We rent out screwdriving cells to firms that assemble electronics. Some of their screws sit beside tall walls where our straight tools won't go, so we need an electric nutrunner spindle for fixtures, with its output parallel to the body but off to one side.

1. Final tightening, done slowly, is up to 0.8 N m. Rundown is at 750 rpm. The gantry presses on the bit with up to 40 N.
2. The output axis lies at least 40 mm from the body's axis. A wall may stand 6.5 mm beyond the screw's axis.
3. Limits are 370 mm overall length, 35 mm thickness across the plane of the two axes, and 0.9 kg.
4. It fits both our brackets. One holds the body's broad side by four M3 screws, 52 mm apart lengthwise and 25 mm across. The other holds the back of the front end by eight M3: pairs 5 mm apart lengthwise, in two rows 16.5 mm apart, repeated 55.5 mm further along.
5. It takes bits with a 4 mm half-moon shank, changed by hand without tools.
6. Our controllers supply 24 V and 100 W through one cable with a 19-contact size 2B push-pull plug. Programs written for straight tools must tighten right-hand screws unchanged.
7. Torque and angle are recorded for every screw, with torque within 5% at 0.8 N m, tested to ISO 5393.
8. The bit is earthed, because it touches live circuit boards.
9. It works indoors and dry, two shifts a day, for a million screws between overhauls.
10. The end at the screw takes the knocks. Our fitters must exchange it in ten minutes with hand tools, and replace the motor without soldering.
11. We need 200 a year, at about €2,400 each.
12. The maker should be a precision engineering firm with its own machining, sheet-metal and assembly shops, and regular suppliers for castings, plastics, gears, heat treatment, finishing and electronics.

## Design

**Getting 0.8 N m past a wall 6.5 mm away**

1. *Loads.* I assume 90% efficiency in the offset gears, so 0.8 N m at the bit needs 0.8 / 0.9 = 0.89 N m at their input. The thrust acts off to one side and bends the tool by 40 N × 44 mm = 1.76 N m.

2. *Layout.* The wall leaves room for a diameter of 13 mm on the bit's axis. A reducer on the output axis would spare the offset gears, but its ring gear is 23 mm across. Everything thick therefore stays on the body's axis. From the rear: motor, reducer, torque sensor, drive shaft, offset head. The gears in the head carry full torque.

3. *Crossing the offset.* A belt pulley that fits has a pitch diameter of about 11 mm, so the belt pulls 0.8 / 0.0055 = 145 N plus its pretension, and its stretch spoils the angle reading. Gears it is. The programs fix the direction of turning, so the number of idlers must be odd. One idler at 40 mm offset, between 9 mm end gears, is 32 mm over its teeth and uses nearly all of the 35 mm once it has walls. Three idlers of 24, 22 and 24 teeth at module 0.5 are 13 mm at most. The centres add up to 10.5 + 11.5 + 11.5 + 10.5 = 44 mm, in a head 25.5 mm wide.

4. *The narrow tip.* Its radius is 5.8 mm. A 6 × 10 × 3 bearing leaves 0.8 mm of aluminium round it. A 12 mm bearing would leave 0.5 mm even at the 6.5 mm limit. The output teeth carry 0.8 / 0.0045 = 178 N. The front bearing takes 68% of the resulting 189 N, or 129 N, with an estimated static safety of 1.7.

5. *Idler pins.* An idler is pushed the same way by both neighbours, with about 390 N in all. A 3 mm pin held only in the head would bend at 390 × 3.6 / 2.65 = 530 MPa. Held tightly in the front plate too, it would stay below 390 × 7.2 / 4 / 2.65 = 265 MPa. The plate's holes have 0.03 mm of play, so I allow for 530 MPa; hardened 100Cr6 yields above 1,500 MPa. The same three pins locate the plate.

**Torque from a 22 mm motor**

6. *Motor and reducer.* The bought motor gives 59 mN m rated. One planetary stage of 18.8 to 1 in a 60-tooth ring would need a sun of 3.4 teeth. Two stages with suns of 18 and planets of 21 teeth give 4.33² = 18.8. With 85% assumed in the reducer, the bit gets 59 × 18.8 × 0.85 × 0.90, just under 850 mN m. Full torque at 750 rpm would need 82 W from a 74 W motor, so final tightening has to be slow, as the brief has it.

**Recording torque and angle**

7. *Torque.* Motor current would include the reducer's friction, and the tip has no room for a sensor. I hang motor and ring gear on a thin aluminium tube and measure its twist. It is 10 mm across with a 0.4 mm wall: 890 N mm / 55.7 mm³ = 16 MPa, about 0.6 mV/V from four gauges. A thin bearing steadies the motor end. Friction in the head remains outside the measurement.

8. *Angle.* An encoder sits on the motor's rear shaft. The drive shaft is 4 mm hexagon bar, 109.5 mm long, and twists about 2° at full torque. The controller has to allow for that.

**An end that comes off in the field**

9. *Head joint.* A stainless collar carries a 12 mm long spigot in a 16 mm bore. Three cone-point screws press on a 45° groove flank and pull the head against the collar, and a 2 mm pin sets its angle. The drive shaft's front coupling slides apart. The head is 69 mm long because the bracket's holes span 60.5 mm of it.

10. *Bit holder.* A 1 mm key across the socket forms the half-moon's flat. A 1.3 mm ball drops into the bit's groove, held down by a sleeve that the user pulls back 4.4 mm against 2 to 6 N.

**Housing, wiring and earth**

11. *Housing from solid.* A casting die for the head, at perhaps €15,000, adds €75 to each of a year's 200 tools, and the seats still need milling. Machining from bar suits the price better. The body is 30 mm square, with flats for the bracket and bores for the drive. The board lies beside it under a cover, so thickness stays at 30 mm.

12. *Wiring.* The socket sits in a block at the cover's rear end. Phase leads and sensor ribbon enter the body through a window and run along the motor in a 2.75 mm gap. The gauge cable has its own window further forward. Motor and gauge leads end in connectors.

13. *Earth.* The path runs from the cable's shield through the bare connector block, body, collar, head and bearings with conductive grease to the bit. Contact faces and seats are masked when anodising.

**Making**

- Aluminium 6061: head, front plate, side cover and connector block are milled; the body is sawn from square bar, turned and milled; the rear cap is turned. Bearing seats and pin holes in the front plate are bored in one set-up, so they all open from the joint face.
- Aluminium 7075: torque tube and motor adapter are turned.
- Stainless: the collar is turned from 303; the bit sleeve is turned from 420, hardened and ground; the spring is coiled and the front inset laser cut, both from 304.
- 16MnCr5: gears are hobbed, case hardened and ground. Shoulders beside the teeth lie below the root, so the hob runs out freely. The ring gear is broached right through.
- 42CrMo4: carriers and couplings are turned; the drive shaft is sawn from drawn hexagon bar.
- Laser cut: thrust washer and drive key from spring steel, insulator from PET.
- Plug holder: printed in PA12, since the room behind its narrower bore is an undercut that a plain mould can't release.
- Bought: motor, encoder, gauges, bearings, bushes, pins, screws, socket and plugs. One bearing size serves all three shafts, which helps the price. The board comes assembled.

**Assembly and service**

1. Bond the gauges to the tube. Insert the drive shaft, then the second carrier with its bearings, from the rear.
2. Add ring gear, planets, first carrier and thrust washer, with grease, then the motor with its adapter.
3. Build the head: pins, shafts, idlers, front bearings, plate, inset and bit holder.
4. Fit board and socket block to the body. Slide the drive in from the rear, then screw collar, body and tube together from the front.
5. Connect the plugs, fit the cap, and lock the head on.
6. Balance the gauge bridge, close the cover, and calibrate.

To exchange the head, loosen three screws; a tool held by the head's bracket comes off it first, to free the rear screw. The drive comes out to the rear once head, collar, cap and cover are off and its plugs are pulled.

**Check against the brief**

- 0.8 N m: to be tested. The calculated margin is 6% and rests on assumed efficiencies. The wall behind the drive key sees an estimated 690 MPa; fatigue at its slot has to be worked out before release.
- 750 rpm: to be tested; the motor must reach 14,100 rpm.
- 40 N thrust: met; it passes through the output's rear bearing to its seat. With 60 N from the teeth, that bearing stays below its static rating of about 220 N.
- Offset: met, 44 mm (least 40). Wall: met, 5.8 mm (most 6.5).
- Length: met, 332 mm (most 370). Thickness: met, 30 mm (most 35).
- Mass: met on estimate. I budgeted 0.71 kg, and the pieces add up to nearer 0.79 kg, of 0.9 allowed. To be weighed.
- Both brackets, bit shank, bit change by hand, cable plug and direction of turning: met. M3 holes lie 52 × 25 mm apart on the body, and 5, 16.5 and 55.5 mm on the head; the socket is 4 mm, the sleeve needs 6 N, the plug is 2B with 19 contacts, and four meshes keep the direction.
- 24 V and 100 W: to be tested. A 6 A peak at the full 24 V would be 144 W, so the controller must cap it.
- Torque within 5%: to be tested to ISO 5393, after measuring the head's drift. If the head's 10% loss drifts by a third, that is 0.03 N m, and the reading is out by nearly 4%.
- Angle: met, it is recorded from 256 × 18.8 = 4,800 lines per turn. Total lost motion is an estimated 6° when the direction reverses.
- Earthed bit: to be tested while turning, since it relies on grease. If contact breaks, the output shaft needs a wiper.
- A million screws: to be tested, the small front bearing above all.
- Ten-minute head exchange: to be timed. Torque should be checked afterwards, because each head has its own friction. Motor without soldering: met, if the spare comes as a unit with its pinion, adapter, encoder and sockets.
- Indoors and dry: met, with shielded bearings. Maker: met, as only gears, hardening, finishing, plastics and electronics go to suppliers.
- €2,400: not costed; quotes for 200 a year are needed. Bar stock, catalogue parts and the shafts' single bearing size serve it.

The weakest spot is a dead stop at full speed. It could put an estimated 4 N m into the head, dent its bearings and break the wall behind the drive key. There is no clutch, so the program must slow down before the screw seats. For screws that jam earlier, a torque limiter must be added; the model has none yet. Motor heat also leaves poorly, across an air gap and through a thin tube; the motor's temperature over two shifts is still to be calculated.

design.py (build123d, millimetres) builds the pieces and their assembly, and ends with product, the parts list, where each made piece names the folder of its shop programs. Part 1 of 2:

FILE: design.py
"""Fixtured micro-torque nutrunner with an offset head: 0.8 N m, 750 rpm, 4 mm half-moon bits."""

import math

from build123d import *

# x runs from the head's front face to the rear, y toward the output. Names that end in _X are stations along the tool.
# Pieces on the shafts are built along their own z, from their front end; their x points toward the output.


def C(size):
    """A chamfer on a corner of a turned outline."""
    return "chamfer", size


def R(size):
    """A radius on a corner of a turned outline."""
    return "fillet", size


# Threads and fits. Bearing seats, pilots, pin holes, threads and earth faces are masked for anodising: they keep their size, and conduct.
PITCH = {2: 0.4, 2.5: 0.45, 3: 0.5, 5: 0.8}
CLEAR = {2: 2.4, 2.5: 2.9}  # clearance holes
SINK_D = {2: 4.5, 2.5: 5.6}  # countersunk heads
COUNTERBORE_D = 4.2  # for M2 socket screws
PRESS, PUSH, SLIP, GLUE_PLAY = 0.01, 0.02, 0.03, 0.04
LEAD_IN = 0.3

# Ball bearing MR106, 6 x 10 x 3, on all three shafts
BEARING_BORE, BEARING_D, BEARING_W = 6, 10, 3
JOURNAL_D = BEARING_BORE + 0.008  # m5, ground
SEAT_D = BEARING_D + 0.01  # H7: the outer rings slide in head and plate
SHOULDER_D, SEAT_RELIEF_D = 7, 9

# Offset gear train: input, three idlers, output. Even idlers set each mesh half a pitch from the next, so that their friction evens out
HEAD_MODULE, END_TEETH, IDLER_TEETH, MIDDLE_TEETH, GEAR_W = 0.5, 18, 24, 22, 6
BACKLASH = 0.02  # taken off each tooth
END_GEAR_D = HEAD_MODULE * (END_TEETH + 2)
END_CENTRES, IDLER_CENTRES = HEAD_MODULE * (END_TEETH + IDLER_TEETH) / 2, HEAD_MODULE * (IDLER_TEETH + MIDDLE_TEETH) / 2
IDLERS_Y = [END_CENTRES + k * IDLER_CENTRES for k in range(3)]
OFFSET = IDLERS_Y[-1] + END_CENTRES
PIN_D, IDLER_PIN_L, NEEDLE_D, WASHER_T = 3, 18, 6.5, 0.5  # the three idler pins are the front plate's dowels as well
GEAR_SIDE = 0.6  # between a gear and the wall beside it

# Head
HEAD_R, HEAD_BACK, HEAD_EDGE_R = 12.75, 15.5, 1
KNEE_Y, KNEE_R, TIP_R = 27, 6, 5.8
PLATE_T, LOBE_L, HEAD_L = 8, 28.5, 69
POCKET_DEPTH = GEAR_W + 2 * GEAR_SIDE
GEAR_POCKETS = [(0, 12), *zip(IDLERS_Y, (13.7, 12.7, 13.7)), (OFFSET, 10.3)]  # centre and diameter
BEARING_SPAN, END_FLOAT = 16, 0.15  # the float keeps the plate's screws from loading the bearings
SEAT_DEPTH, SEAT_RELIEF = BEARING_SPAN + END_FLOAT, 1  # rear bearing seats
SEAT_LEAD_INS = [(0, LEAD_IN), (OFFSET, 0.14)]  # centre and size; the narrow pocket leads the output's bearing to its seat
ANVIL_THREAD, ANVIL_PLUG_L = 5, 6  # behind the output shaft: an anvil backs the shaft while its front bearing is pressed on
IDLER_PIN_DEPTH = 13
SPIGOT_D, SPIGOT_L = 16, 12  # head joint 16 H7/f7
SOCKET_DEPTH, WAY_D, WAY_DEPTH = 12.5, 15.5, 44  # from the head's rear face
LIGHTENING_BORES, LIGHTENING_D, LIGHTENING_DEPTH = [(16, 7.2), (16, -7.2)], 8, 24  # they hold spare grease too
LOCK_SCREW_Z, LOCK_SCREW_L, LOCK_POINT_D, LOCK_POINT_R = 66, 5, 0.75, 7.2  # cone points, and how far they stand from the axis
LOCK_SCREW_ANGLES = [90, 180, 270]
BRACKET_HOLES = [(z, side * 8.25) for z in (3, 8, 58.5, 63.5) for side in (1, -1)]  # M3
BRACKET_THREAD = 4.5
PLATE_SCREWS = [(y, side * 9.75) for y in (-7.5, 24) for side in (1, -1)]  # M2
PLATE_SCREW_L, PLATE_SCREW_SUNK, PLATE_THREAD = 10, 2.2, 5.2
ACCESSORY_HOLES = [(-9, 0), (9, 10), (9, -10)]  # M3; long screws in them jack the plate off
OUTPUT_HOLE_D = 8.5  # clears the sleeve's spring, 0.2 over its size and lying against the nose

# Front inset: closes the input bearing and keeps the idler pins in
INSET_ENDS = [(0.5, 7), (32.5, 6)]  # centre and radius
INSET_T, INSET_PLAY, INSET_SCREW_L = 2, 0.1, 6
INSET_SCREWS = [(y, side * z) for y, z in ((5.3, 4), (26.5, 3.3)) for side in (1, -1)]  # M2

# Stations of the head
HEAD_END_X = PLATE_T + HEAD_L
GEAR_X = PLATE_T + GEAR_SIDE
FRONT_BEARING_X, REAR_BEARING_X = PLATE_T - BEARING_W, PLATE_T + BEARING_SPAN - BEARING_W


def gear_shaft(start_x):
    """The outline that input gear and output shaft share, between their two journals."""
    front, gear, rear = PLATE_T - start_x, GEAR_X - start_x, REAR_BEARING_X - start_x
    return [(JOURNAL_D, front), (SHOULDER_D, front), (SHOULDER_D, gear), (END_GEAR_D, gear), (END_GEAR_D, gear + GEAR_W),
            (SHOULDER_D, gear + GEAR_W), (SHOULDER_D, rear), (JOURNAL_D, rear)]


def gear_blank(module, teeth, width):
    return [(module * (teeth + 2), 0), (module * (teeth + 2), width)]


# Bit sleeve and its spring
SLEEVE_X, SLEEVE_L, SLEEVE_BORE = -16.2, 11.8, 6
SLEEVE_D = 7.8
SLEEVE_RIM_D, SLEEVE_RIM_L = 9, 0.6  # seats the spring and stops on the front plate; 1.5 wider than the coil that stands there
SLEEVE_RECESS_D, SLEEVE_RECESS_L = 7.1, 3.4  # lets the ball out, with 0.25 to spare, when the sleeve is pulled back
SLEEVE_RAMP_ANGLE = 20  # to the axis: it pushes the ball into its conical seat, and the wire ring into its groove, and wedges on neither
SLEEVE_RAMP = (SLEEVE_RECESS_D - SLEEVE_BORE) / 2 / math.tan(math.radians(SLEEVE_RAMP_ANGLE))
SLEEVE_OUTSIDE = [(SLEEVE_D, 0, C(0.1)), (SLEEVE_D, SLEEVE_L - SLEEVE_RIM_L), (SLEEVE_RIM_D, SLEEVE_L - SLEEVE_RIM_L, C(0.2)), (SLEEVE_RIM_D, SLEEVE_L)]
SLEEVE_INSIDE = [(SLEEVE_RECESS_D, 0), (SLEEVE_RECESS_D, SLEEVE_RECESS_L), (SLEEVE_BORE, SLEEVE_RECESS_L + SLEEVE_RAMP), (SLEEVE_BORE, SLEEVE_L, C(0.1))]
SPRING_X = SLEEVE_X + SLEEVE_L
SLEEVE_TRAVEL = -SPRING_X
SPRING_D, SPRING_WIRE, SPRING_COILS, SPRING_FREE = 7.5, 0.6, 4, 11.7
SPRING_L = FRONT_BEARING_X - SPRING_X

# Output shaft, with the socket for a bit with a 4 mm half-moon shank
NOSE_X, NOSE_D = -18, 5.95
BIT_D, BIT_DEPTH = 4, 15
BALL_D, BALL_Z = 1.3, 8  # on the key's side, where a bit that is the wrong way round holds the sleeve open
BALL_R, BALL_SEAT_ANGLE = (SLEEVE_BORE - BALL_D) / 2, 60  # its conical seat opens 1.1 wide into the socket, and keeps it
BALL_SEAT_TIP = BALL_R - SLIP - BALL_D / 2 / math.sin(math.radians(BALL_SEAT_ANGLE / 2))
KEY_T, KEY_W, KEY_L, KEY_OFF = 1, 5.3, 2.5, 0.55  # a key across the socket is the half-moon's flat; the sleeve keeps it in
KEY_Z = BIT_DEPTH - KEY_L / 2  # the slot's rear end lies in the socket's floor, which stiffens the wall behind the key
KEY_SLOT_W = KEY_T + 0.06
RING_WIRE, RING_GROOVE_D, RING_GROOVE_W = 0.8, 5.2, 0.9  # DIN 7993 A 6
LOCK_RING_X = SLEEVE_X + SLEEVE_RECESS_L + SLEEVE_RAMP - RING_WIRE / 2 / math.sin(math.radians(SLEEVE_RAMP_ANGLE))
RING_GROOVE_Z = LOCK_RING_X - RING_WIRE / 2 - NOSE_X
OUTPUT_L = REAR_BEARING_X + BEARING_W - NOSE_X
NOSE_L = FRONT_BEARING_X - 0.5 - NOSE_X
OUTPUT_OUTSIDE = [(NOSE_D, 0, C(0.2)), (NOSE_D, RING_GROOVE_Z), (RING_GROOVE_D, RING_GROOVE_Z), (RING_GROOVE_D, RING_GROOVE_Z + RING_GROOVE_W),
                  (NOSE_D, RING_GROOVE_Z + RING_GROOVE_W), (NOSE_D, NOSE_L - 0.3), (JOURNAL_D, NOSE_L), *gear_shaft(NOSE_X), (JOURNAL_D, OUTPUT_L, C(LEAD_IN))]
OUTPUT_INSIDE = [(BIT_D, 0, C(LEAD_IN)), (BIT_D, BIT_DEPTH), (0, BIT_DEPTH + 0.3 * BIT_D), (0, OUTPUT_L)]

# Hexagon drives: one coupling is bonded to the input gear, the other to the drive shaft, which floats between input gear and second carrier
HEX_AF, HEX_L, HEX_GAP = 4, 5.5, 0.5
HEX_SOCKET, MILLED_HEX = HEX_AF + PUSH, HEX_AF - SLIP  # in the couplings; on input gear and second carrier
COUPLING_D, COUPLING_L = 8, 2 * HEX_L
COUPLING_OUTSIDE = [(COUPLING_D, 0, C(0.5)), (COUPLING_D, COUPLING_L, C(0.5))]
COUPLING_INSIDE = [(HEX_AF, 0, C(0.4)), (HEX_AF, COUPLING_L, C(0.4))]
INPUT_END_X, HEX_BLANK_D = 30, 5
INPUT_L = INPUT_END_X - FRONT_BEARING_X
INPUT_OUTSIDE = [(JOURNAL_D, 0, C(LEAD_IN)), *gear_shaft(FRONT_BEARING_X), (JOURNAL_D, INPUT_L - HEX_L, C(LEAD_IN)),
                 (HEX_BLANK_D, INPUT_L - HEX_L), (HEX_BLANK_D, INPUT_L, C(0.6))]
IDLER_INSIDE = [(NEEDLE_D - PRESS, 0, C(LEAD_IN)), (NEEDLE_D - PRESS, GEAR_W, C(LEAD_IN))]

# Front joint: four M2.5 pass collar and body wall into the transducer's flange, and one pin in the collar clocks head, body and transducer
PILOT_D, PILOT_L, WALL_T = 11, 3, 6.5
FLANGE_SCREW_R, FLANGE_SCREW_L, FLANGE_SCREW_SUNK, FLANGE_COUNTERBORE_D = 8, 16, 3, 5
FLANGE_SCREWS = [(FLANGE_SCREW_R * math.cos(math.radians(a)), FLANGE_SCREW_R * math.sin(math.radians(a))) for a in (45, 135, 225, 315)]
CLOCK_PIN, CLOCK_PIN_D, CLOCK_PIN_L, CLOCK_PIN_OUT = (10.25, 0), 2, 20, 3  # place, size, and how far it stands in the head
CLOCK_HOLE_DEPTH, CLOCK_CLEAR = CLOCK_PIN_OUT + 1, 2.2  # H7/m6 in the collar, loose in the transducer; blind holes in head and transducer keep it in

# Collar
COLLAR_D, COLLAR_W = 25, 8
COLLAR_X = HEAD_END_X - SPIGOT_L
COLLAR_L = SPIGOT_L + COLLAR_W + PILOT_L
LOCK_GROOVE_D, LOCK_GROOVE_W = 14, 2  # the set screws bear on its 45 degree flank, and draw the head against the collar
LOCK_GROOVE_Z = PLATE_T + LOCK_SCREW_Z - COLLAR_X - LOCK_POINT_D / 2 + LOCK_POINT_R - LOCK_GROOVE_D / 2
LOCK_FLANK = (SPIGOT_D - SLIP - LOCK_GROOVE_D) / 2
COLLAR_OUTSIDE = [(SPIGOT_D - SLIP, 0, C(0.5)), (SPIGOT_D - SLIP, LOCK_GROOVE_Z - LOCK_FLANK), (LOCK_GROOVE_D, LOCK_GROOVE_Z), (LOCK_GROOVE_D, LOCK_GROOVE_Z + LOCK_GROOVE_W),
                  (SPIGOT_D - SLIP, LOCK_GROOVE_Z + LOCK_GROOVE_W), (SPIGOT_D - SLIP, SPIGOT_L), (COLLAR_D, SPIGOT_L, C(0.2)), (COLLAR_D, SPIGOT_L + COLLAR_W, C(0.2)),
                  (PILOT_D - SLIP, SPIGOT_L + COLLAR_W), (PILOT_D - SLIP, COLLAR_L, C(LEAD_IN))]
GUIDE_D, GUIDE_L, COLLAR_BORE = 5.2, 3, 8.5  # holds the drive shaft's end in line while the head is off, and is clear of it at work
COLLAR_INSIDE = [(GUIDE_D, 0, C(LEAD_IN)), (GUIDE_D, GUIDE_L), (COLLAR_BORE, GUIDE_L + 0.3 * (COLLAR_BORE - GUIDE_D)), (COLLAR_BORE, COLLAR_L, C(LEAD_IN))]

# Body
BODY_W, BODY_CORNER, BODY_L = 30, 1.5, 172.5
AXIS_Z = BODY_W / 2
BODY_X = HEAD_END_X + COLLAR_W
BODY_FRONT_D, BODY_REAR_D, BODY_SWING_D = 25.5, 29, 43  # the 45 degree cones run out beyond the corners
MAIN_BORE_D = 24.5
SUPPORT_D, SUPPORT_BORE, SUPPORT_W, SUPPORT_SEAT = 25, 20, 4, (95, 100)
SUPPORT_SEAT_D = SUPPORT_D + PUSH
CAP_THREAD, CAP_PITCH, CAP_THREAD_L = 28, 0.5, 6
REAR_BORE_D = CAP_THREAD - CAP_PITCH  # leaves 2.75 round the motor for its leads, and lets the support bearing pass them
REAR_THREAD_L, BODY_RELIEF_W, RELIEF_OVER = 6.5, 1.5, 0.1
BODY_OUTSIDE = [(BODY_FRONT_D, 0), (BODY_SWING_D, (BODY_SWING_D - BODY_FRONT_D) / 2),
                (BODY_SWING_D, BODY_L - (BODY_SWING_D - BODY_REAR_D) / 2), (BODY_REAR_D, BODY_L)]
REAR_THREAD_Z = BODY_L - REAR_THREAD_L
BODY_INSIDE = [(PILOT_D, 0, C(LEAD_IN)), (PILOT_D, WALL_T), (MAIN_BORE_D, WALL_T), (MAIN_BORE_D, SUPPORT_SEAT[0]), (SUPPORT_SEAT_D, SUPPORT_SEAT[0]),
               (SUPPORT_SEAT_D, SUPPORT_SEAT[1]), (REAR_BORE_D, SUPPORT_SEAT[1] + 2), (REAR_BORE_D, REAR_THREAD_Z - BODY_RELIEF_W),
               (CAP_THREAD + RELIEF_OVER, REAR_THREAD_Z - BODY_RELIEF_W), (CAP_THREAD + RELIEF_OVER, REAR_THREAD_Z), (CAP_THREAD, REAR_THREAD_Z), (CAP_THREAD, BODY_L, C(0.1))]
ROW_Y, ROW_FIRST, ROW_PITCH = 12.5, 75, 26  # two rows of M3 fixture holes in the top face; set screws blank every other pair
FIXTURE_HOLES = [(side * ROW_Y, ROW_FIRST + k * ROW_PITCH) for k in range(4) for side in (1, -1)]
BLANKED_HOLES = [(side * ROW_Y, ROW_FIRST + k * ROW_PITCH) for k in (1, 3) for side in (1, -1)]
FIXTURE_THREAD, BLANKING_SCREW_L, BLANKING_SUNK = 5, 4, 0.3
WINDOWS = [(31, 18, 10), (125, 26, 11)]  # centre, length and width; the gauge's and the motor's leads pass with their plugs on
WINDOW_R = 2.2

# Rear cap: covers the encoder and the motor's plugs
CAP_D, CAP_L = 29, 62.5
CAP_MOUTH, CAP_BORE, CAP_END_T = 25.5, 26.5, 1.5
CAP_X = BODY_X + BODY_L - CAP_THREAD_L
CAP_RELIEF_D, CAP_RELIEF_W = 27.3, 1.1
CAP_OUTSIDE = [(CAP_THREAD, 0, C(0.4)), (CAP_THREAD, CAP_THREAD_L - CAP_RELIEF_W), (CAP_RELIEF_D, CAP_THREAD_L - CAP_RELIEF_W),
               (CAP_RELIEF_D, CAP_THREAD_L), (CAP_D, CAP_THREAD_L, C(0.1)), (CAP_D, CAP_L, R(2))]
CAP_INSIDE = [(CAP_MOUTH, 0, C(LEAD_IN)), (CAP_MOUTH, CAP_THREAD_L + 1), (CAP_BORE, CAP_THREAD_L + 1), (CAP_BORE, CAP_L - CAP_END_T), (0, CAP_L - CAP_END_T), (0, CAP_L)]

# Ring gear's joints: transducer and motor adapter each have a spigot in one of its ground bores, and three radial M2
RING_D, RING_BORE, RING_SPIGOT_L = 23, SUPPORT_BORE, 6
RING_SPIGOT_D = RING_BORE - PUSH
RING_SCREW_ANGLES = [0, 110, 250]  # uneven: each joint goes together one way only
RING_SCREW_L, RING_SCREW_R, RING_SCREW_THREAD = 4, 11.4, 3.2  # length, the radius at which the heads lie, and depth of the thread
RING_SINK_D = SINK_D[2] + RING_D - 2 * RING_SCREW_R

# Transducer: a thin tube that carries motor and ring gear, and twists by their reaction. It yields at 16 N m, and needs no overload stop
FLANGE_D, FLANGE_T = 24, 6
TRANSDUCER_X, TRANSDUCER_L = BODY_X + WALL_T - PILOT_L, 66.5
TUBE_D, TUBE_BORE, TUBE_TO, HUB_D = 10, 9.2, 27, 12.5
REAR_FLANGE = (TRANSDUCER_L - RING_SPIGOT_L - 3, TRANSDUCER_L - RING_SPIGOT_L)
KEEPER_D, KEEPER = 5.5, (40, 45)  # this land in the bore keeps the drive shaft in, by its coupling
CARRIER_SEAT_D, CARRIER_SEAT_L = BEARING_D - PRESS, 6.5  # N7
TRANSDUCER_OUTSIDE = [(PILOT_D - SLIP, 0, C(0.5)), (PILOT_D - SLIP, PILOT_L), (FLANGE_D, PILOT_L, C(LEAD_IN)), (FLANGE_D, PILOT_L + FLANGE_T, C(LEAD_IN)),
                      (TUBE_D, PILOT_L + FLANGE_T, R(1.5)), (TUBE_D, TUBE_TO, R(3)), (HUB_D, TUBE_TO + 2), (HUB_D, REAR_FLANGE[0], R(1.5)),
                      (FLANGE_D, REAR_FLANGE[0], C(LEAD_IN)), (FLANGE_D, REAR_FLANGE[1], C(LEAD_IN)), (RING_SPIGOT_D, REAR_FLANGE[1]), (RING_SPIGOT_D, TRANSDUCER_L, C(0.4))]
TRANSDUCER_INSIDE = [(TUBE_BORE, 0, C(0.1)), (TUBE_BORE, KEEPER[0] - 0.3 * (TUBE_BORE - KEEPER_D)), (KEEPER_D, KEEPER[0]), (KEEPER_D, KEEPER[1]), (TUBE_BORE, KEEPER[1]),
                     (TUBE_BORE, TRANSDUCER_L - CARRIER_SEAT_L), (CARRIER_SEAT_D, TRANSDUCER_L - CARRIER_SEAT_L), (CARRIER_SEAT_D, TRANSDUCER_L, C(LEAD_IN))]
GAUGE_X, GAUGE_L, GAUGE_ARC, GAUGE_T = TRANSDUCER_X + 17.5, 6, 50, 0.15

# Two planetary stages of 4.33 to 1 in one ring gear; the planets run on PTFE-lined bushes, which stand 0.2 proud of their faces
MODULE, SUN_TEETH, PLANET_TEETH, CASE_DEPTH = 0.3, 18, 21, 0.1
RING_TEETH = SUN_TEETH + 2 * PLANET_TEETH
STAGE_RATIO = 1 + RING_TEETH / SUN_TEETH
SUN_D, PLANET_W, PLANET_PIN_HOLE_D, PLANET_PIN_L, BUSH_D, BUSH_L = MODULE * (SUN_TEETH + 2), 4.6, 2, 8, 3.5, 5
PLANET_R = MODULE * (SUN_TEETH + PLANET_TEETH) / 2
PLANETS = [(PLANET_R * math.cos(math.radians(a)), PLANET_R * math.sin(math.radians(a))) for a in (0, 120, 240)]
CARRIER_D, CARRIER_T, END_PLAY = 16, 4, 0.1
PLANET_PIN_D = PLANET_PIN_HOLE_D + 2 * PRESS  # each bush is burnished to its running fit after it is pressed in
RING_X, RING_L, RING_TIP_D = TRANSDUCER_X + REAR_FLANGE[1], 31.5, 17.5
RING_TEETH_Z = (7.5, 24.9)
RING_SCREWS_Z = (RING_SPIGOT_L / 2, RING_L - RING_SPIGOT_L / 2)
RING_OUTSIDE = [(RING_D, 0, C(0.2)), (RING_D, RING_L, C(0.5))]
RING_INSIDE = [(RING_BORE, 0, C(LEAD_IN)), (RING_BORE, RING_TEETH_Z[0]), (RING_TIP_D, RING_TEETH_Z[0]), (RING_TIP_D, RING_TEETH_Z[1]),
               (RING_BORE, RING_TEETH_Z[1]), (RING_BORE, RING_L, C(LEAD_IN))]
CARRIER_BEARING_X = TRANSDUCER_X + TRANSDUCER_L - CARRIER_SEAT_L
SECOND_CARRIER_X, SECOND_CARRIER_L = CARRIER_BEARING_X - 8, 19
CARRIER_GROOVE_Z = CARRIER_BEARING_X - SECOND_CARRIER_X - RING_GROOVE_W
CARRIER_SHOULDER_Z = CARRIER_BEARING_X + 2 * BEARING_W - SECOND_CARRIER_X
SECOND_CARRIER_OUTSIDE = [(HEX_BLANK_D, 0, C(0.6)), (HEX_BLANK_D, HEX_L), (JOURNAL_D, HEX_L, C(LEAD_IN)), (JOURNAL_D, CARRIER_GROOVE_Z), (RING_GROOVE_D, CARRIER_GROOVE_Z),
                          (RING_GROOVE_D, CARRIER_GROOVE_Z + RING_GROOVE_W), (JOURNAL_D, CARRIER_GROOVE_Z + RING_GROOVE_W), (JOURNAL_D, CARRIER_SHOULDER_Z),
                          (SHOULDER_D, CARRIER_SHOULDER_Z), (SHOULDER_D, SECOND_CARRIER_L - CARRIER_T), (CARRIER_D, SECOND_CARRIER_L - CARRIER_T, C(0.2)),
                          (CARRIER_D, SECOND_CARRIER_L, C(0.2))]
SUN_PILOT_D, SUN_PILOT_L, SUN_PILOT_DEPTH, SUN_SHANK_D, SUN_SHANK_L = 3, 3, 3.5, 4, 3.8
SUN_PRESS = 0.03  # this fit carries the first stage's torque
SECOND_PLANETS_X = SECOND_CARRIER_X + SECOND_CARRIER_L + END_PLAY
FIRST_CARRIER_X = SECOND_PLANETS_X + BUSH_L + END_PLAY
FIRST_PLANETS_X = FIRST_CARRIER_X + CARRIER_T + END_PLAY
SUN_TEETH_Z = (SUN_PILOT_L, SUN_PILOT_L + BUSH_L + END_PLAY)
SUN_L = SUN_TEETH_Z[1] + SUN_SHANK_L
SUN_OUTSIDE = [(SUN_PILOT_D - SLIP, 0, C(LEAD_IN)), (SUN_PILOT_D - SLIP, SUN_TEETH_Z[0]), (SUN_D, SUN_TEETH_Z[0]), (SUN_D, SUN_TEETH_Z[1]),
               (SUN_SHANK_D + SUN_PRESS, SUN_TEETH_Z[1]), (SUN_SHANK_D + SUN_PRESS, SUN_L, C(LEAD_IN))]
FIRST_CARRIER_OUTSIDE = [(CARRIER_D, 0, C(0.2)), (CARRIER_D, CARRIER_T, C(0.2))]
PLANET_INSIDE = [(BUSH_D - PRESS, 0, C(LEAD_IN)), (BUSH_D - PRESS, PLANET_W, C(LEAD_IN))]
THRUST_D, THRUST_BORE = 19.6, 7  # clear of the pinion wherever it lies in the ring gear
DRIVE_SHAFT_X = INPUT_END_X + HEX_GAP  # it is drawn hexagon bar, slim enough to cushion the rotor when a screw jams
DRIVE_SHAFT_L = SECOND_CARRIER_X - HEX_GAP - DRIVE_SHAFT_X
DRIVE_SHAFT_OUTSIDE = [(HEX_BLANK_D, 0, C(0.8)), (HEX_BLANK_D, DRIVE_SHAFT_L, C(0.8))]

# Motor, adapter and encoder
MOTOR_D, MOTOR_L, MOTOR_SHAFT_D, MOTOR_PILOT_D, MOTOR_PILOT_L = 22, 64, 3, 7, 1.5
MOTOR_FLAT = 0.5  # depth of the shaft's flat, which drives the pinion; retaining compound keeps it on
MOTOR_SCREWS = [(6.5 * math.cos(math.radians(a)), 6.5 * math.sin(math.radians(a))) for a in (60, 180, 300)]  # M2
MOTOR_SCREW_L, MOTOR_SCREW_SUNK, MOTOR_THREAD = 8, 6.5, 4
ADAPTER_L, ADAPTER_SHOULDER = 11.5, RING_SPIGOT_L + SUPPORT_W
ADAPTER_X = RING_X + RING_L - RING_SPIGOT_L
MOTOR_X = ADAPTER_X + ADAPTER_L
ADAPTER_OUTSIDE = [(RING_SPIGOT_D, 0, C(0.4)), (RING_SPIGOT_D, ADAPTER_SHOULDER), (MOTOR_D, ADAPTER_SHOULDER), (MOTOR_D, ADAPTER_L, C(0.2))]
ADAPTER_INSIDE = [(MOTOR_PILOT_D, 0, C(0.2)), (MOTOR_PILOT_D, ADAPTER_L, C(LEAD_IN))]
PINION_W, PINION_X = 6, FIRST_PLANETS_X + 0.4  # set back from the first carrier by the tolerance of the shaft's length
PINION_OUTSIDE = [(SUN_D, 0), (SUN_D, PINION_W)]
PINION_PILOT_D, PINION_MOUTH_D = 2, MOTOR_SHAFT_D + 2 * LEAD_IN
PINION_INSIDE = [(PINION_PILOT_D, z, C((PINION_MOUTH_D - PINION_PILOT_D) / 2)) for z in (0, PINION_W)]
ENCODER_D, ENCODER_L, ENCODER_SPIGOT_D, ENCODER_SPIGOT_L = 16, 12, 13, 3
REAR_SHAFT_L, MAGNET_L = 7, 4

# Keyed connectors, as width, thickness and length of the socket, and length of the plug's nose and grip
GAUGE_SH, SENSOR_SH, HARNESS_SH = ((ways + 2, 2.9, 4.25, 3, 2) for ways in (4, 10, 14))  # JST SH, on the board
PHASE_LINK, SENSOR_LINK = (13, 5.2, 12, 5, 7), (14.5, 3.7, 7.5, 3, 2)  # MR30 and PicoBlade, behind the motor
CONNECTOR_WALL, CONNECTOR_KEY = 0.5, 0.7

# Plug holder on the encoder: carries the motor's two sockets, and leads the harness through the mouth of the cap in a roofed channel
HOLDER_X, HOLDER_D, HOLDER_L, HOLDER_END_T, HOLDER_ROOM_D, HOLDER_PLAY = MOTOR_X + MOTOR_L, 23, 34, 10, 20, 0.2
CHANNEL_R, CHANNEL_ARC, CHANNEL_SLIT, CHANNEL_RAMP_L = (8, 10.5), 80, 1.3, 7  # the leads are pressed in through the slit
PHASE_LINK_Y, SENSOR_LINK_Y = 3.3, -2.6

# Side cover: its x runs from its front to the rear, its z outward from the body
COVER_X, COVER_L, COVER_W = 99.5, 130.5, 25.5
COVER_ARCH, COVER_NOSE_R, COVER_REAR_R, COVER_EDGE_R = 3.7, 4, 1.6, 1.5
CROWN_FRONT = [(-1, 8.3), (25.5, 10), (49.5, 10.6)]  # three points of an arc; a hollow ramp leads on to the rear one
CROWN_REAR = [(64.3, 17), (97.5, 18.9), (COVER_L + 1, 19.7)]
CROWN_CREASE_R = 5
LABEL_AT, LABEL_L, LABEL_W, LABEL_FLOOR, LABEL_R, LABEL_FLOOR_R = 84, 36, 16, 16.6, 2.2, 1
COVER_WALL, ROOM_R, BOSS_W, BOSS_R, NECK_W = 2, 3.2, 6, 2, 10.8
ROOMS = [(3.5, 7), (67, 15.3), (108, 17.5)]  # where each step of the hollow begins, and its height
COVER_SCREW_Y = 8.1
FRONT_SCREWS_AT, FRONT_SCREW_L = 33.5, 16  # the M2.5 pair that goes into the body
REAR_SCREWS_AT, REAR_SCREW_L = (115.5, 123.5), 5  # the two pairs that go into the connector block
SCREW_SUNK = 0.15

# Connector block, screwed to the body by its foot, and the socket in it, size 2B
BLOCK_FROM, BLOCK_PROUD = 105, 0.2
BLOCK_L, BLOCK_W, BLOCK_H, BLOCK_R, BLOCK_THREAD = COVER_L + BLOCK_PROUD - BLOCK_FROM, COVER_W - 2 * COVER_WALL - 0.2, ROOMS[-1][1], 1, 3.8
FOOT_L, FOOT_T, FOOT_SCREW_L = 7, 3.5, 8
FOOT_HOLES = [(3.2, side * 7.7) for side in (1, -1)]  # M2.5
TOOTHED_WASHER_T, EARTH_TAG_T, EARTH_TAG_L = 0.4, 0.5, 5.5
SOCKET_THREAD, SOCKET_PITCH, SOCKET_THREAD_L, SOCKET_FLANGE_D, SOCKET_SHELL_L, SOCKET_TAIL_L = 15, 1, 12, 18, 19.5, 23
SOCKET_X, SOCKET_H, SOCKET_TAP_DEPTH = COVER_X + BLOCK_FROM + BLOCK_L, SOCKET_FLANGE_D / 2 + 0.1, SOCKET_THREAD_L + 1.5

# Board, from its middle
BOARD_X, BOARD_L, BOARD_W, BOARD_T, BOARD_R = 167, 60, 20, 1.2, 1
BOARD_HOLES, BOARD_HOLE_D, BOARD_SCREW_L = [(-26.5, 6.5), (11, -6.5)], 2.2, 5  # M2
INSULATOR_T, INSULATOR_RIM = 0.5, 0.1
GAUGE_HEADER, SENSOR_HEADER, HARNESS_HEADER = (-26.6, -1.5), (17.5, 0), (26.6, 0)
HEADER_SET_OFF = 0.45  # from the middle of a header's pads to the middle of its housing

FRONT_FACE = Plane((0, 0, 0), x_dir=(1, 0, 0), z_dir=(0, 0, -1))


def half_section(outside, inside=None):
    """The sketch that a turned piece is revolved from. Both outlines are (diameter, z) from front to rear; a corner may carry C() or R()."""
    corners = [*outside, *reversed(inside or [(0, outside[0][1]), (0, outside[-1][1])])]
    with BuildSketch() as section:
        with BuildLine():
            Polyline(*[(d / 2, z) for d, z, *_ in corners], close=True)
        make_face()
        for d, z, (kind, size) in [corner for corner in corners if len(corner) == 3]:
            vertex = section.vertices().sort_by_distance((d / 2, z))[0]
            chamfer(vertex, size) if kind == "chamfer" else fillet(vertex, size)
    return Plane.XZ * section.sketch


def plain(d, length, bore=0, start=0):
    """The half section of a plain rod or tube."""
    return half_section([(d, start), (d, start + length)], [(bore, start), (bore, start + length)])


def bored(plane, d, depth, mouth=0, point=False):
    """The half section of a hole that goes along the plane's z, with a lead-in at its mouth and a drill's point at its end."""
    wall = [(d + 2 * mouth, 0), (d, mouth)] if mouth else [(d, 0)]
    return plane * half_section([*wall, (d, depth)], [(0, 0), (0, depth + 0.3 * d * point)])


def into(at, direction):
    """The plane and the axis of a hole."""
    return Plane(at, z_dir=direction), Axis(at, direction)


def flank(module, teeth, inner, outer, thinner):
    """Radii and half angles along the 20 degree involute of one tooth."""
    pressure = math.radians(20)
    base = module * teeth / 2 * math.cos(pressure)
    half = (math.pi * module / 2 - thinner) / (module * teeth) + math.tan(pressure) - pressure
    first, last = (math.sqrt(max(r / base, 1) ** 2 - 1) for r in (inner, outer))
    rolls = [first + (last - first) * k for k in (0, 0.4, 0.65, 0.85, 1)]
    return [(base * math.hypot(1, roll), half - roll + math.atan(roll)) for roll in rolls]


def polar(r, angle):
    return r * math.cos(angle), r * math.sin(angle)


def tooth_gaps(module, teeth, z):
    """The gaps of a spur gear that has a tooth on +x."""
    root, half_pitch = module * (teeth / 2 - 1.25), math.pi / teeth
    side = [(r, half_pitch - a) for r, a in flank(module, teeth, root, module * (teeth / 2 + 1.1), BACKLASH)]
    with BuildSketch() as gap:
        with BuildLine():
            upper, lower = ([polar(r, way * a) for r, a in side] for way in (1, -1))
            foot = [polar(root, way * side[0][1]) for way in (1, -1)]
            Spline(*upper)
            Spline(*lower)
            ThreePointArc(upper[-1], (side[-1][0], 0), lower[-1])
            Line(upper[0], foot[0])
            Line(lower[0], foot[1])
            ThreePointArc(foot[0], (root, 0), foot[1])
        make_face()
    with BuildSketch(Plane.XY.offset(z)) as gaps:
        with PolarLocations(0, teeth, 180 / teeth):
            add(gap.sketch)
    return gaps.sketch


RING_FLANK = flank(MODULE, RING_TEETH, RING_TIP_D / 2 - 0.05, MODULE * (RING_TEETH / 2 + 1.25), -BACKLASH)


def ring_gaps(z):
    """The gaps of the ring gear, which has one on +x."""
    with BuildSketch() as gap:
        with BuildLine():
            upper, lower = ([polar(r, way * a) for r, a in RING_FLANK] for way in (1, -1))
            Spline(*upper)
            Spline(*lower)
            Line(upper[-1], lower[-1])
            Line(upper[0], lower[0])
        make_face()
    with BuildSketch(Plane.XY.offset(z)) as gaps:
        with PolarLocations(0, RING_TEETH):
            add(gap.sketch)
    return gaps.sketch


def hexagon(across_flats, z):
    with BuildSketch(Plane.XY.offset(z)) as sketch:
        RegularPolygon(across_flats / 2, 6, major_radius=False)
    return sketch.sketch


def hexagon_flats(across_flats, z):
    """What is milled off a shaft's end to leave its drive hexagon."""
    with BuildSketch(Plane.XY.offset(z)) as sketch:
        Circle(HEX_BLANK_D)
        RegularPolygon(across_flats / 2, 6, major_radius=False, mode=Mode.SUBTRACT)
    return sketch.sketch


def flatted_shaft(play=0):
    """The section of the motor's shaft end, with its flat toward +x."""
    with BuildSketch() as section:
        Circle((MOTOR_SHAFT_D + play) / 2)
        with Locations(((MOTOR_SHAFT_D + play) / 2 - MOTOR_FLAT, 0)):
            Rectangle(MOTOR_SHAFT_D, MOTOR_SHAFT_D, align=(Align.MIN, Align.CENTER), mode=Mode.SUBTRACT)
    return section.sketch


def lobe_outline():
    """The section of front plate and gear lobe: parallel as far as the knee, then tangent to the tip's radius."""
    angle = math.atan2(HEAD_R, KNEE_Y - OFFSET) - math.acos(TIP_R / math.hypot(HEAD_R, KNEE_Y - OFFSET))
    x, y = OFFSET + TIP_R * math.cos(angle), TIP_R * math.sin(angle)
    with BuildSketch() as sketch:
        with BuildLine():
            Polyline((x, y), (KNEE_Y, HEAD_R), (-HEAD_BACK, HEAD_R), (-HEAD_BACK, -HEAD_R), (KNEE_Y, -HEAD_R), (x, -y))
            ThreePointArc((x, -y), (OFFSET + TIP_R, 0), (x, y))
        make_face()
        fillet(sketch.vertices().group_by(Axis.X)[1], KNEE_R)
        fillet(sketch.vertices().group_by(Axis.X)[0], HEAD_EDGE_R)
    return sketch.sketch


def shank_outline():
    with BuildSketch() as sketch:
        with BuildLine():
            Polyline((0, HEAD_R), (-HEAD_BACK, HEAD_R), (-HEAD_BACK, -HEAD_R), (0, -HEAD_R))
            ThreePointArc((0, -HEAD_R), (HEAD_R, 0), (0, HEAD_R))
        make_face()
        fillet(sketch.vertices().group_by(Axis.X)[0], HEAD_EDGE_R)
    return sketch.sketch


def inset_outline(play=0):
    (x0, r0), (x1, r1) = [(x, r - play) for x, r in INSET_ENDS]
    angle = math.acos((r0 - r1) / (x1 - x0))
    wide, narrow = ([(x + r * math.cos(angle), side * r * math.sin(angle)) for side in (1, -1)] for x, r in ((x0, r0), (x1, r1)))
    with BuildSketch() as sketch:
        with BuildLine():
            ThreePointArc(wide[0], (x0 - r0, 0), wide[1])
            Line(wide[1], narrow[1])
            ThreePointArc(narrow[1], (x1 + r1, 0), narrow[0])
            Line(narrow[0], wide[0])
        make_face()
    return sketch.sketch


def radial(r, angle, z):
    """A place at this radius, and the way from it to the axis."""
    way = Vector(*polar(1, math.radians(angle)))
    return way * r + Vector(0, 0, z), -way


def lock_screw_mouth(angle):
    """Where a set screw's hole meets the head's outside, and the way into it."""
    return radial(HEAD_BACK if angle == 180 else HEAD_R, angle, LOCK_SCREW_Z)


def make_head():
    with BuildPart() as head:
        extrude(lobe_outline(), LOBE_L)
        extrude(shank_outline(), HEAD_L)
        with BuildSketch():
            for y, d in GEAR_POCKETS:
                with Locations((y, 0)):
                    Circle(d / 2)
        extrude(amount=POCKET_DEPTH, mode=Mode.SUBTRACT)
        holes = [((y, 0, 0), (0, 0, 1), SEAT_D, SEAT_DEPTH, 0, False) for y in (0, OFFSET)]
        holes += [((y, 0, POCKET_DEPTH), (0, 0, 1), SEAT_D, 1, size, False) for y, size in SEAT_LEAD_INS]
        holes += [((OFFSET, 0, 0), (0, 0, 1), SEAT_RELIEF_D, SEAT_DEPTH + SEAT_RELIEF, 0, False),
                  ((OFFSET, 0, 0), (0, 0, 1), ANVIL_THREAD, LOBE_L, 0, False),
                  ((0, 0, 0), (0, 0, 1), SEAT_RELIEF_D, HEAD_L, 0, False),
                  ((0, 0, HEAD_L), (0, 0, -1), WAY_D, WAY_DEPTH, 0, True),
                  ((0, 0, HEAD_L), (0, 0, -1), SPIGOT_D, SOCKET_DEPTH, LEAD_IN, False),
                  ((*CLOCK_PIN, HEAD_L), (0, 0, -1), CLOCK_PIN_D + SLIP, CLOCK_HOLE_DEPTH, LEAD_IN, True)]
        holes += [((y, 0, POCKET_DEPTH), (0, 0, 1), PIN_D - PRESS, IDLER_PIN_DEPTH - POCKET_DEPTH, LEAD_IN, True) for y in IDLERS_Y]
        holes += [((*at, 0), (0, 0, 1), LIGHTENING_D, LIGHTENING_DEPTH, 0, True) for at in LIGHTENING_BORES]
        holes += [((*at, 0), (0, 0, 1), 2, PLATE_THREAD, 0, False) for at in PLATE_SCREWS]
        holes += [((-HEAD_BACK, y, z), (1, 0, 0), 3, BRACKET_THREAD, LEAD_IN, False) for z, y in BRACKET_HOLES]
        holes += [(*lock_screw_mouth(angle), 3, HEAD_R, 0, False) for angle in LOCK_SCREW_ANGLES]
        for at, way, *sizes in holes:
            revolve(bored(Plane(at, z_dir=way), *sizes), Axis(at, way), mode=Mode.SUBTRACT)
    return head.part


def make_front_plate():
    with BuildPart() as plate:
        extrude(lobe_outline(), PLATE_T)
        extrude(inset_outline(), INSET_T, mode=Mode.SUBTRACT)
        holes = [(y, 0, SEAT_D, BEARING_W, 0.2) for y in (0, OFFSET)]
        holes += [(0, 0, SEAT_RELIEF_D, PLATE_T, 0), (OFFSET, 0, OUTPUT_HOLE_D, PLATE_T, 0)]
        holes += [(y, 0, PIN_D + SLIP, PLATE_T, LEAD_IN) for y in IDLERS_Y]
        holes += [(*at, 2, PLATE_T, 0) for at in INSET_SCREWS] + [(*at, 3, PLATE_T, 0) for at in ACCESSORY_HOLES]
        for x, y, *sizes in holes:
            plane, axis = into((x, y, PLATE_T), (0, 0, -1))
            revolve(bored(plane, *sizes), axis, mode=Mode.SUBTRACT)
        with Locations(FRONT_FACE), Locations(*PLATE_SCREWS):
            CounterBoreHole(CLEAR[2] / 2, COUNTERBORE_D / 2, PLATE_SCREW_SUNK)
    return plate.part


def make_front_inset():
    with BuildPart() as inset:
        extrude(inset_outline(INSET_PLAY), INSET_T)
        with Locations(FRONT_FACE), Locations(*INSET_SCREWS):
            CounterSinkHole(CLEAR[2] / 2, SINK_D[2] / 2, counter_sink_angle=90)
    return inset.part


def make_output_shaft():
    with BuildPart() as shaft:
        revolve(half_section(OUTPUT_OUTSIDE, OUTPUT_INSIDE), Axis.Z)
        extrude(tooth_gaps(HEAD_MODULE, END_TEETH, GEAR_X - NOSE_X), GEAR_W, mode=Mode.SUBTRACT)
        with Locations(Plane((-BALL_SEAT_TIP, 0, BALL_Z), z_dir=(-1, 0, 0))):
            Cone(0, NOSE_D / 2 * math.tan(math.radians(BALL_SEAT_ANGLE / 2)), NOSE_D / 2, align=(Align.CENTER, Align.CENTER, Align.MIN), mode=Mode.SUBTRACT)
        with BuildSketch(Plane.XZ):
            with Locations((-KEY_OFF, KEY_Z)):
                SlotCenterToCenter(KEY_L, KEY_SLOT_W, rotation=90)
        extrude(amount=NOSE_D, both=True, mode=Mode.SUBTRACT)
    return shaft.part


def make_drive_key():
    with BuildPart() as key:
        with BuildSketch():
            Rectangle(KEY_W, KEY_L)
        extrude(amount=KEY_T)
    return key.part


def make_input_gear():
    with BuildPart() as gear:
        revolve(half_section(INPUT_OUTSIDE), Axis.Z)
        extrude(tooth_gaps(HEAD_MODULE, END_TEETH, GEAR_X - FRONT_BEARING_X), GEAR_W, mode=Mode.SUBTRACT)
        extrude(hexagon_flats(MILLED_HEX, INPUT_L - HEX_L), HEX_L, mode=Mode.SUBTRACT)
    return gear.part


def spur_gear(module, teeth, inside):
    width = inside[-1][1]
    with BuildPart() as gear:
        revolve(half_section(gear_blank(module, teeth, width), inside), Axis.Z)
        extrude(tooth_gaps(module, teeth, 0), width, mode=Mode.SUBTRACT)
    return gear.part


def make_idler():
    return spur_gear(HEAD_MODULE, IDLER_TEETH, IDLER_INSIDE)


def make_middle_idler():
    return spur_gear(HEAD_MODULE, MIDDLE_TEETH, IDLER_INSIDE)


def make_bit_sleeve():
    with BuildPart() as sleeve:
        revolve(half_section(SLEEVE_OUTSIDE, SLEEVE_INSIDE), Axis.Z)
    return sleeve.part


def make_sleeve_spring():
    with BuildPart() as spring:
        revolve(plain(SPRING_D, SPRING_L, SPRING_D - 2 * SPRING_WIRE), Axis.Z)
    return spring.part


def make_coupling():
    with BuildPart() as coupling:
        revolve(half_section(COUPLING_OUTSIDE, COUPLING_INSIDE), Axis.Z)
        extrude(hexagon(HEX_SOCKET, 0), COUPLING_L, mode=Mode.SUBTRACT)
    return coupling.part


def make_drive_shaft():
    with BuildPart() as shaft:
        extrude(hexagon(HEX_AF, 0), DRIVE_SHAFT_L)
        revolve(half_section(DRIVE_SHAFT_OUTSIDE), Axis.Z, mode=Mode.INTERSECT)
    return shaft.part


def make_collar():
    with BuildPart() as collar:
        revolve(half_section(COLLAR_OUTSIDE, COLLAR_INSIDE), Axis.Z)
        with Locations(FRONT_FACE), Locations(*FLANGE_SCREWS):
            CounterBoreHole(CLEAR[2.5] / 2, FLANGE_COUNTERBORE_D / 2, SPIGOT_L + FLANGE_SCREW_SUNK)
        plane, axis = into((*CLOCK_PIN, SPIGOT_L), (0, 0, 1))
        revolve(bored(plane, CLOCK_PIN_D, COLLAR_W, LEAD_IN), axis, mode=Mode.SUBTRACT)
    return collar.part


# Tapped through the body's cover side, as (thread, height, z)
SIDE_HOLES = [(2.5, side * COVER_SCREW_Y, COVER_X + FRONT_SCREWS_AT - BODY_X) for side in (1, -1)]
SIDE_HOLES += [(2.5, y, COVER_X + BLOCK_FROM + x - BODY_X) for x, y in FOOT_HOLES]
SIDE_HOLES += [(2, y, BOARD_X + x - BODY_X) for x, y in BOARD_HOLES]
SIDE_HOLE_DEPTH = 8


def make_body():
    with BuildPart() as body:
        with BuildSketch():
            RectangleRounded(BODY_W, BODY_W, BODY_CORNER)
        extrude(amount=BODY_L)
        revolve(half_section(BODY_OUTSIDE, BODY_INSIDE), Axis.Z, mode=Mode.INTERSECT)
        with BuildSketch(Plane.YZ.offset(-AXIS_Z)):
            for z, length, width in WINDOWS:
                with Locations((0, z)):
                    RectangleRounded(width, length, WINDOW_R)
        extrude(amount=SIDE_HOLE_DEPTH, mode=Mode.SUBTRACT)
        holes = [((*at, 0), (0, 0, 1), CLEAR[2.5], WALL_T, 0, False) for at in FLANGE_SCREWS]
        holes += [((*CLOCK_PIN, 0), (0, 0, 1), CLOCK_PIN_D + SLIP, WALL_T, LEAD_IN, False)]
        holes += [((x, AXIS_Z, z), (0, -1, 0), 3, FIXTURE_THREAD, 0, False) for x, z in FIXTURE_HOLES]
        holes += [((-AXIS_Z, y, z), (1, 0, 0), d, SIDE_HOLE_DEPTH, 0, False) for d, y, z in SIDE_HOLES]
        for at, way, *sizes in holes:
            revolve(bored(Plane(at, z_dir=way), *sizes), Axis(at, way), mode=Mode.SUBTRACT)
    return body.part


def make_rear_cap():
    with BuildPart() as cap:
        revolve(half_section(CAP_OUTSIDE, CAP_INSIDE), Axis.Z)
    return cap.part


def ring_screw_mouths(z):
    return [radial(RING_SPIGOT_D / 2, angle, z) for angle in RING_SCREW_ANGLES]


def make_transducer():
    with BuildPart() as tube:
        revolve(half_section(TRANSDUCER_OUTSIDE, TRANSDUCER_INSIDE), Axis.Z)
        with BuildSketch(Plane.XY.offset(PILOT_L)):
            with Locations(*FLANGE_SCREWS):
                Circle(2.5 / 2)
        extrude(amount=FLANGE_T, mode=Mode.SUBTRACT)
        plane, axis = into((*CLOCK_PIN, PILOT_L), (0, 0, 1))
        revolve(bored(plane, CLOCK_CLEAR, CLOCK_HOLE_DEPTH, LEAD_IN, True), axis, mode=Mode.SUBTRACT)
        with Locations(*[Plane(at, z_dir=-way) for at, way in ring_screw_mouths(REAR_FLANGE[1] + RING_SCREWS_Z[0])]):
            Hole(2 / 2, RING_SCREW_THREAD)
    return tube.part


def make_ring_gear():
    with BuildPart() as ring:
        revolve(half_section(RING_OUTSIDE, RING_INSIDE), Axis.Z)
        extrude(ring_gaps(0), RING_L, mode=Mode.SUBTRACT)
        for at, way in [radial(RING_D / 2, angle, z) for z in RING_SCREWS_Z for angle in RING_SCREW_ANGLES]:
            revolve(bored(Plane(at, z_dir=way), CLEAR[2], RING_D - RING_BORE, (RING_SINK_D - CLEAR[2]) / 2), Axis(at, way), mode=Mode.SUBTRACT)
    return ring.part

def make_planet():
    return spur_gear(MODULE, PLANET_TEETH, PLANET_INSIDE)


def make_motor_pinion():
    with BuildPart() as gear:
        revolve(half_section(PINION_OUTSIDE, PINION_INSIDE), Axis.Z)
        extrude(flatted_shaft(GLUE_PLAY), PINION_W, dir=(0, 0, 1), mode=Mode.SUBTRACT)
        extrude(tooth_gaps(MODULE, SUN_TEETH, 0), PINION_W, mode=Mode.SUBTRACT)
    return gear.part


def make_second_sun():
    with BuildPart() as gear:
        revolve(half_section(SUN_OUTSIDE), Axis.Z)
        extrude(tooth_gaps(MODULE, SUN_TEETH, SUN_TEETH_Z[0]), SUN_TEETH_Z[1] - SUN_TEETH_Z[0], mode=Mode.SUBTRACT)
    return gear.part


def make_first_carrier():
    with BuildPart() as carrier:
        revolve(half_section(FIRST_CARRIER_OUTSIDE), Axis.Z)
        for x, y, d in [(0, 0, SUN_SHANK_D), *((*at, PLANET_PIN_HOLE_D) for at in PLANETS)]:
            plane, axis = into((x, y, CARRIER_T), (0, 0, -1))
            revolve(bored(plane, d, CARRIER_T, 0.2), axis, mode=Mode.SUBTRACT)
    return carrier.part


def make_second_carrier():
    with BuildPart() as carrier:
        revolve(half_section(SECOND_CARRIER_OUTSIDE), Axis.Z)
        extrude(hexagon_flats(MILLED_HEX, 0), HEX_L, mode=Mode.SUBTRACT)
        for x, y, d, depth, point in [(0, 0, SUN_PILOT_D, SUN_PILOT_DEPTH, True), *((*at, PLANET_PIN_HOLE_D, CARRIER_T, False) for at in PLANETS)]:
            plane, axis = into((x, y, SECOND_CARRIER_L), (0, 0, -1))
            revolve(bored(plane, d, depth, 0.2, point), axis, mode=Mode.SUBTRACT)
    return carrier.part


def make_thrust_washer():
    with BuildPart() as washer:
        revolve(plain(THRUST_D, WASHER_T, THRUST_BORE), Axis.Z)
    return washer.part


def make_motor_adapter():
    with BuildPart() as adapter:
        revolve(half_section(ADAPTER_OUTSIDE, ADAPTER_INSIDE), Axis.Z)
        with Locations(FRONT_FACE), Locations(*MOTOR_SCREWS):
            CounterBoreHole(CLEAR[2] / 2, COUNTERBORE_D / 2, MOTOR_SCREW_SUNK)
        with Locations(*[Plane(at, z_dir=-way) for at, way in ring_screw_mouths(RING_SPIGOT_L / 2)]):
            Hole(2 / 2, RING_SCREW_THREAD)
    return adapter.part


def make_plug_holder():
    inner, outer = CHANNEL_R
    bore, room_to = ENCODER_D + HOLDER_PLAY, HOLDER_L - HOLDER_END_T
    with BuildPart() as holder:
        inside = [(bore, 0, C(0.5)), (bore, ENCODER_L), (HOLDER_ROOM_D, ENCODER_L), (HOLDER_ROOM_D, room_to), (0, room_to), (0, HOLDER_L)]
        revolve(half_section([(HOLDER_D, 0), (HOLDER_D, HOLDER_L, C(0.5))], inside), Axis.Z)
        # Channels: for the motor's own leads, for the harness, and the open ramp that leads the harness down from the can
        for angle, d, length in ((0, 2 * outer, ENCODER_L + 2), (180, 2 * outer, HOLDER_L), (180, HOLDER_D + 2, CHANNEL_RAMP_L)):
            revolve(plain(d, length, 2 * inner).rotate(Axis.Z, angle - CHANNEL_ARC / 2), Axis.Z, CHANNEL_ARC, mode=Mode.SUBTRACT)
        with BuildSketch():
            with Locations((-HOLDER_D / 2, 0)):
                Rectangle(HOLDER_D - inner - outer, CHANNEL_SLIT)
        extrude(amount=HOLDER_L, mode=Mode.SUBTRACT)
        with BuildSketch(Plane.XY.offset(room_to)):
            for x, (width, thickness, *_) in ((PHASE_LINK_Y, PHASE_LINK), (SENSOR_LINK_Y, SENSOR_LINK)):
                with Locations((x, 0)):
                    Rectangle(thickness + HOLDER_PLAY, width + HOLDER_PLAY)
        extrude(amount=HOLDER_END_T, mode=Mode.SUBTRACT)
    return holder.part


def cover_plan():
    """The cover as seen from outside: an arched nose and a square rear end."""
    half = COVER_W / 2
    with BuildSketch() as plan:
        with BuildLine():
            Polyline((COVER_ARCH, half), (COVER_L, half), (COVER_L, -half), (COVER_ARCH, -half))
            ThreePointArc((COVER_ARCH, -half), (0, 0), (COVER_ARCH, half))
        make_face()
        fillet(plan.vertices().group_by(Axis.X)[0], COVER_NOSE_R)
        fillet(plan.vertices().group_by(Axis.X)[-1], COVER_REAR_R)
    return plan.sketch


def cover_side():
    """The cover as seen from above: a low crown, a hollow ramp and a high crown."""
    with BuildSketch() as side:
        with BuildLine():
            front = ThreePointArc(*CROWN_FRONT)
            TangentArc(CROWN_FRONT[-1], CROWN_REAR[0], tangent=front % 1)
            ThreePointArc(*CROWN_REAR)
            Polyline(CROWN_REAR[-1], (CROWN_REAR[-1][0], 0), (CROWN_FRONT[0][0], 0), CROWN_FRONT[0])
        make_face()
        fillet(side.vertices().sort_by_distance(CROWN_REAR[0])[0], CROWN_CREASE_R)
    return side.sketch


def cover_room(start):
    """One step of the hollow, open at the rear; the lowest has a boss at each front screw."""
    inner = COVER_W - 2 * COVER_WALL
    with BuildSketch() as room:
        with Locations((start, 0)):
            Rectangle(COVER_L + 2 * ROOM_R - start, inner, align=(Align.MIN, Align.CENTER))
        if start < FRONT_SCREWS_AT:
            with Locations(*[(FRONT_SCREWS_AT, side * (NECK_W + inner) / 2) for side in (1, -1)]):
                RectangleRounded(BOSS_W, inner, BOSS_R, mode=Mode.SUBTRACT)
        fillet(room.vertices().filter_by(lambda v: abs(v.Y) > inner / 2 - 0.01), ROOM_R)
    return room.sketch


def screw_seat(x):
    """The height of a countersunk head in the cover, just under the crown."""
    return round(max(p.Y for e in cover_side().edges().filter_by(GeomType.CIRCLE) for p in e.find_intersection_points(Axis((x, 0, 0), (0, 1, 0)))) - SCREW_SUNK, 2)


def make_side_cover():
    with BuildPart() as recess:
        with BuildSketch(Plane.XY.offset(LABEL_FLOOR)):
            with Locations((LABEL_AT, 0)):
                RectangleRounded(LABEL_L, LABEL_W, LABEL_R)
        extrude(amount=LABEL_W)
        fillet(recess.edges().group_by(Axis.Z)[0], LABEL_FLOOR_R)
    with BuildPart() as cover:
        extrude(cover_plan(), COVER_W, dir=(0, 0, 1))
        extrude(Plane.XZ * cover_side(), COVER_W, both=True, mode=Mode.INTERSECT)
        crown = cover.faces().filter_by(lambda f: f.normal_at().Z > 0.1)
        walls = cover.faces().filter_by(lambda f: abs(f.normal_at().Z) < 0.01)
        fillet([edge for edge in crown.edges() if edge in walls.edges()], COVER_EDGE_R)
        add(recess.part, mode=Mode.SUBTRACT)
        for start, height in ROOMS:
            extrude(cover_room(start), height, dir=(0, 0, 1), mode=Mode.SUBTRACT)
        for x in (FRONT_SCREWS_AT, *REAR_SCREWS_AT):
            with Locations(*[(x, side * COVER_SCREW_Y, screw_seat(x) + 0.5) for side in (1, -1)]):
                CounterSinkHole(CLEAR[2.5] / 2, SINK_D[2.5] / 2 + 0.5, counter_sink_angle=90)
    return cover.part


def block_outline():
    with BuildSketch() as plan:
        Rectangle(BLOCK_L, BLOCK_W, align=(Align.MIN, Align.CENTER))
        fillet(plan.vertices().group_by(Axis.X)[0], BLOCK_R)
    return plan.sketch


BLOCK_HOLES = [(x - BLOCK_FROM, side * COVER_SCREW_Y) for x in REAR_SCREWS_AT for side in (1, -1)]


def make_connector_block():
    with BuildPart() as block:
        extrude(block_outline(), BLOCK_H)
        with BuildSketch(Plane.XY.offset(FOOT_T)):
            Rectangle(2 * FOOT_L, COVER_W)
        extrude(amount=BLOCK_H, mode=Mode.SUBTRACT)
        with Locations(*[(*at, FOOT_T) for at in FOOT_HOLES]):
            Hole(CLEAR[2.5] / 2)
        with Locations(*[(*at, BLOCK_H) for at in BLOCK_HOLES]):
            Hole(2.5 / 2, BLOCK_THREAD)
        with Locations(Plane.YZ.offset(BLOCK_L)), Locations((0, SOCKET_H)):
            CounterBoreHole((SOCKET_THREAD - SOCKET_PITCH) / 2, SOCKET_THREAD / 2, SOCKET_TAP_DEPTH, BLOCK_L)
    return block.part


def board_outline(rim=0):
    with BuildSketch() as outline:
        RectangleRounded(BOARD_L + 2 * rim, BOARD_W + 2 * rim, BOARD_R + rim)
        with Locations(*BOARD_HOLES):
            Circle(BOARD_HOLE_D / 2, mode=Mode.SUBTRACT)
    return outline.sketch


def make_board():
    with BuildPart() as board:
        extrude(board_outline(), BOARD_T)
    return board.part


def make_insulator():
    with BuildPart() as sheet:
        extrude(board_outline(INSULATOR_RIM), INSULATOR_T)
    return sheet.part


# Bought parts


def make_motor_stator():
    """Can, winding and the motor's own two bearings; its front face is z = 0, and its leads leave the rear face."""
    with BuildPart() as stator:
        outside = [(MOTOR_PILOT_D - SLIP, -MOTOR_PILOT_L, C(0.2)), (MOTOR_PILOT_D - SLIP, 0), (MOTOR_D, 0, C(0.3)), (MOTOR_D, MOTOR_L, C(0.3)),
                   (ENCODER_SPIGOT_D, MOTOR_L), (ENCODER_SPIGOT_D, MOTOR_L + ENCODER_SPIGOT_L, C(0.3))]
        bore = MOTOR_SHAFT_D + SLIP
        inside = [(bore, -MOTOR_PILOT_L), (bore, 7), (10.6, 7), (10.6, MOTOR_L - 7), (bore, MOTOR_L - 7), (bore, MOTOR_L + ENCODER_SPIGOT_L)]
        revolve(half_section(outside, inside), Axis.Z)
        with BuildSketch():
            with Locations(*MOTOR_SCREWS):
                Circle(1)
        extrude(amount=MOTOR_THREAD, mode=Mode.SUBTRACT)
    return stator.part
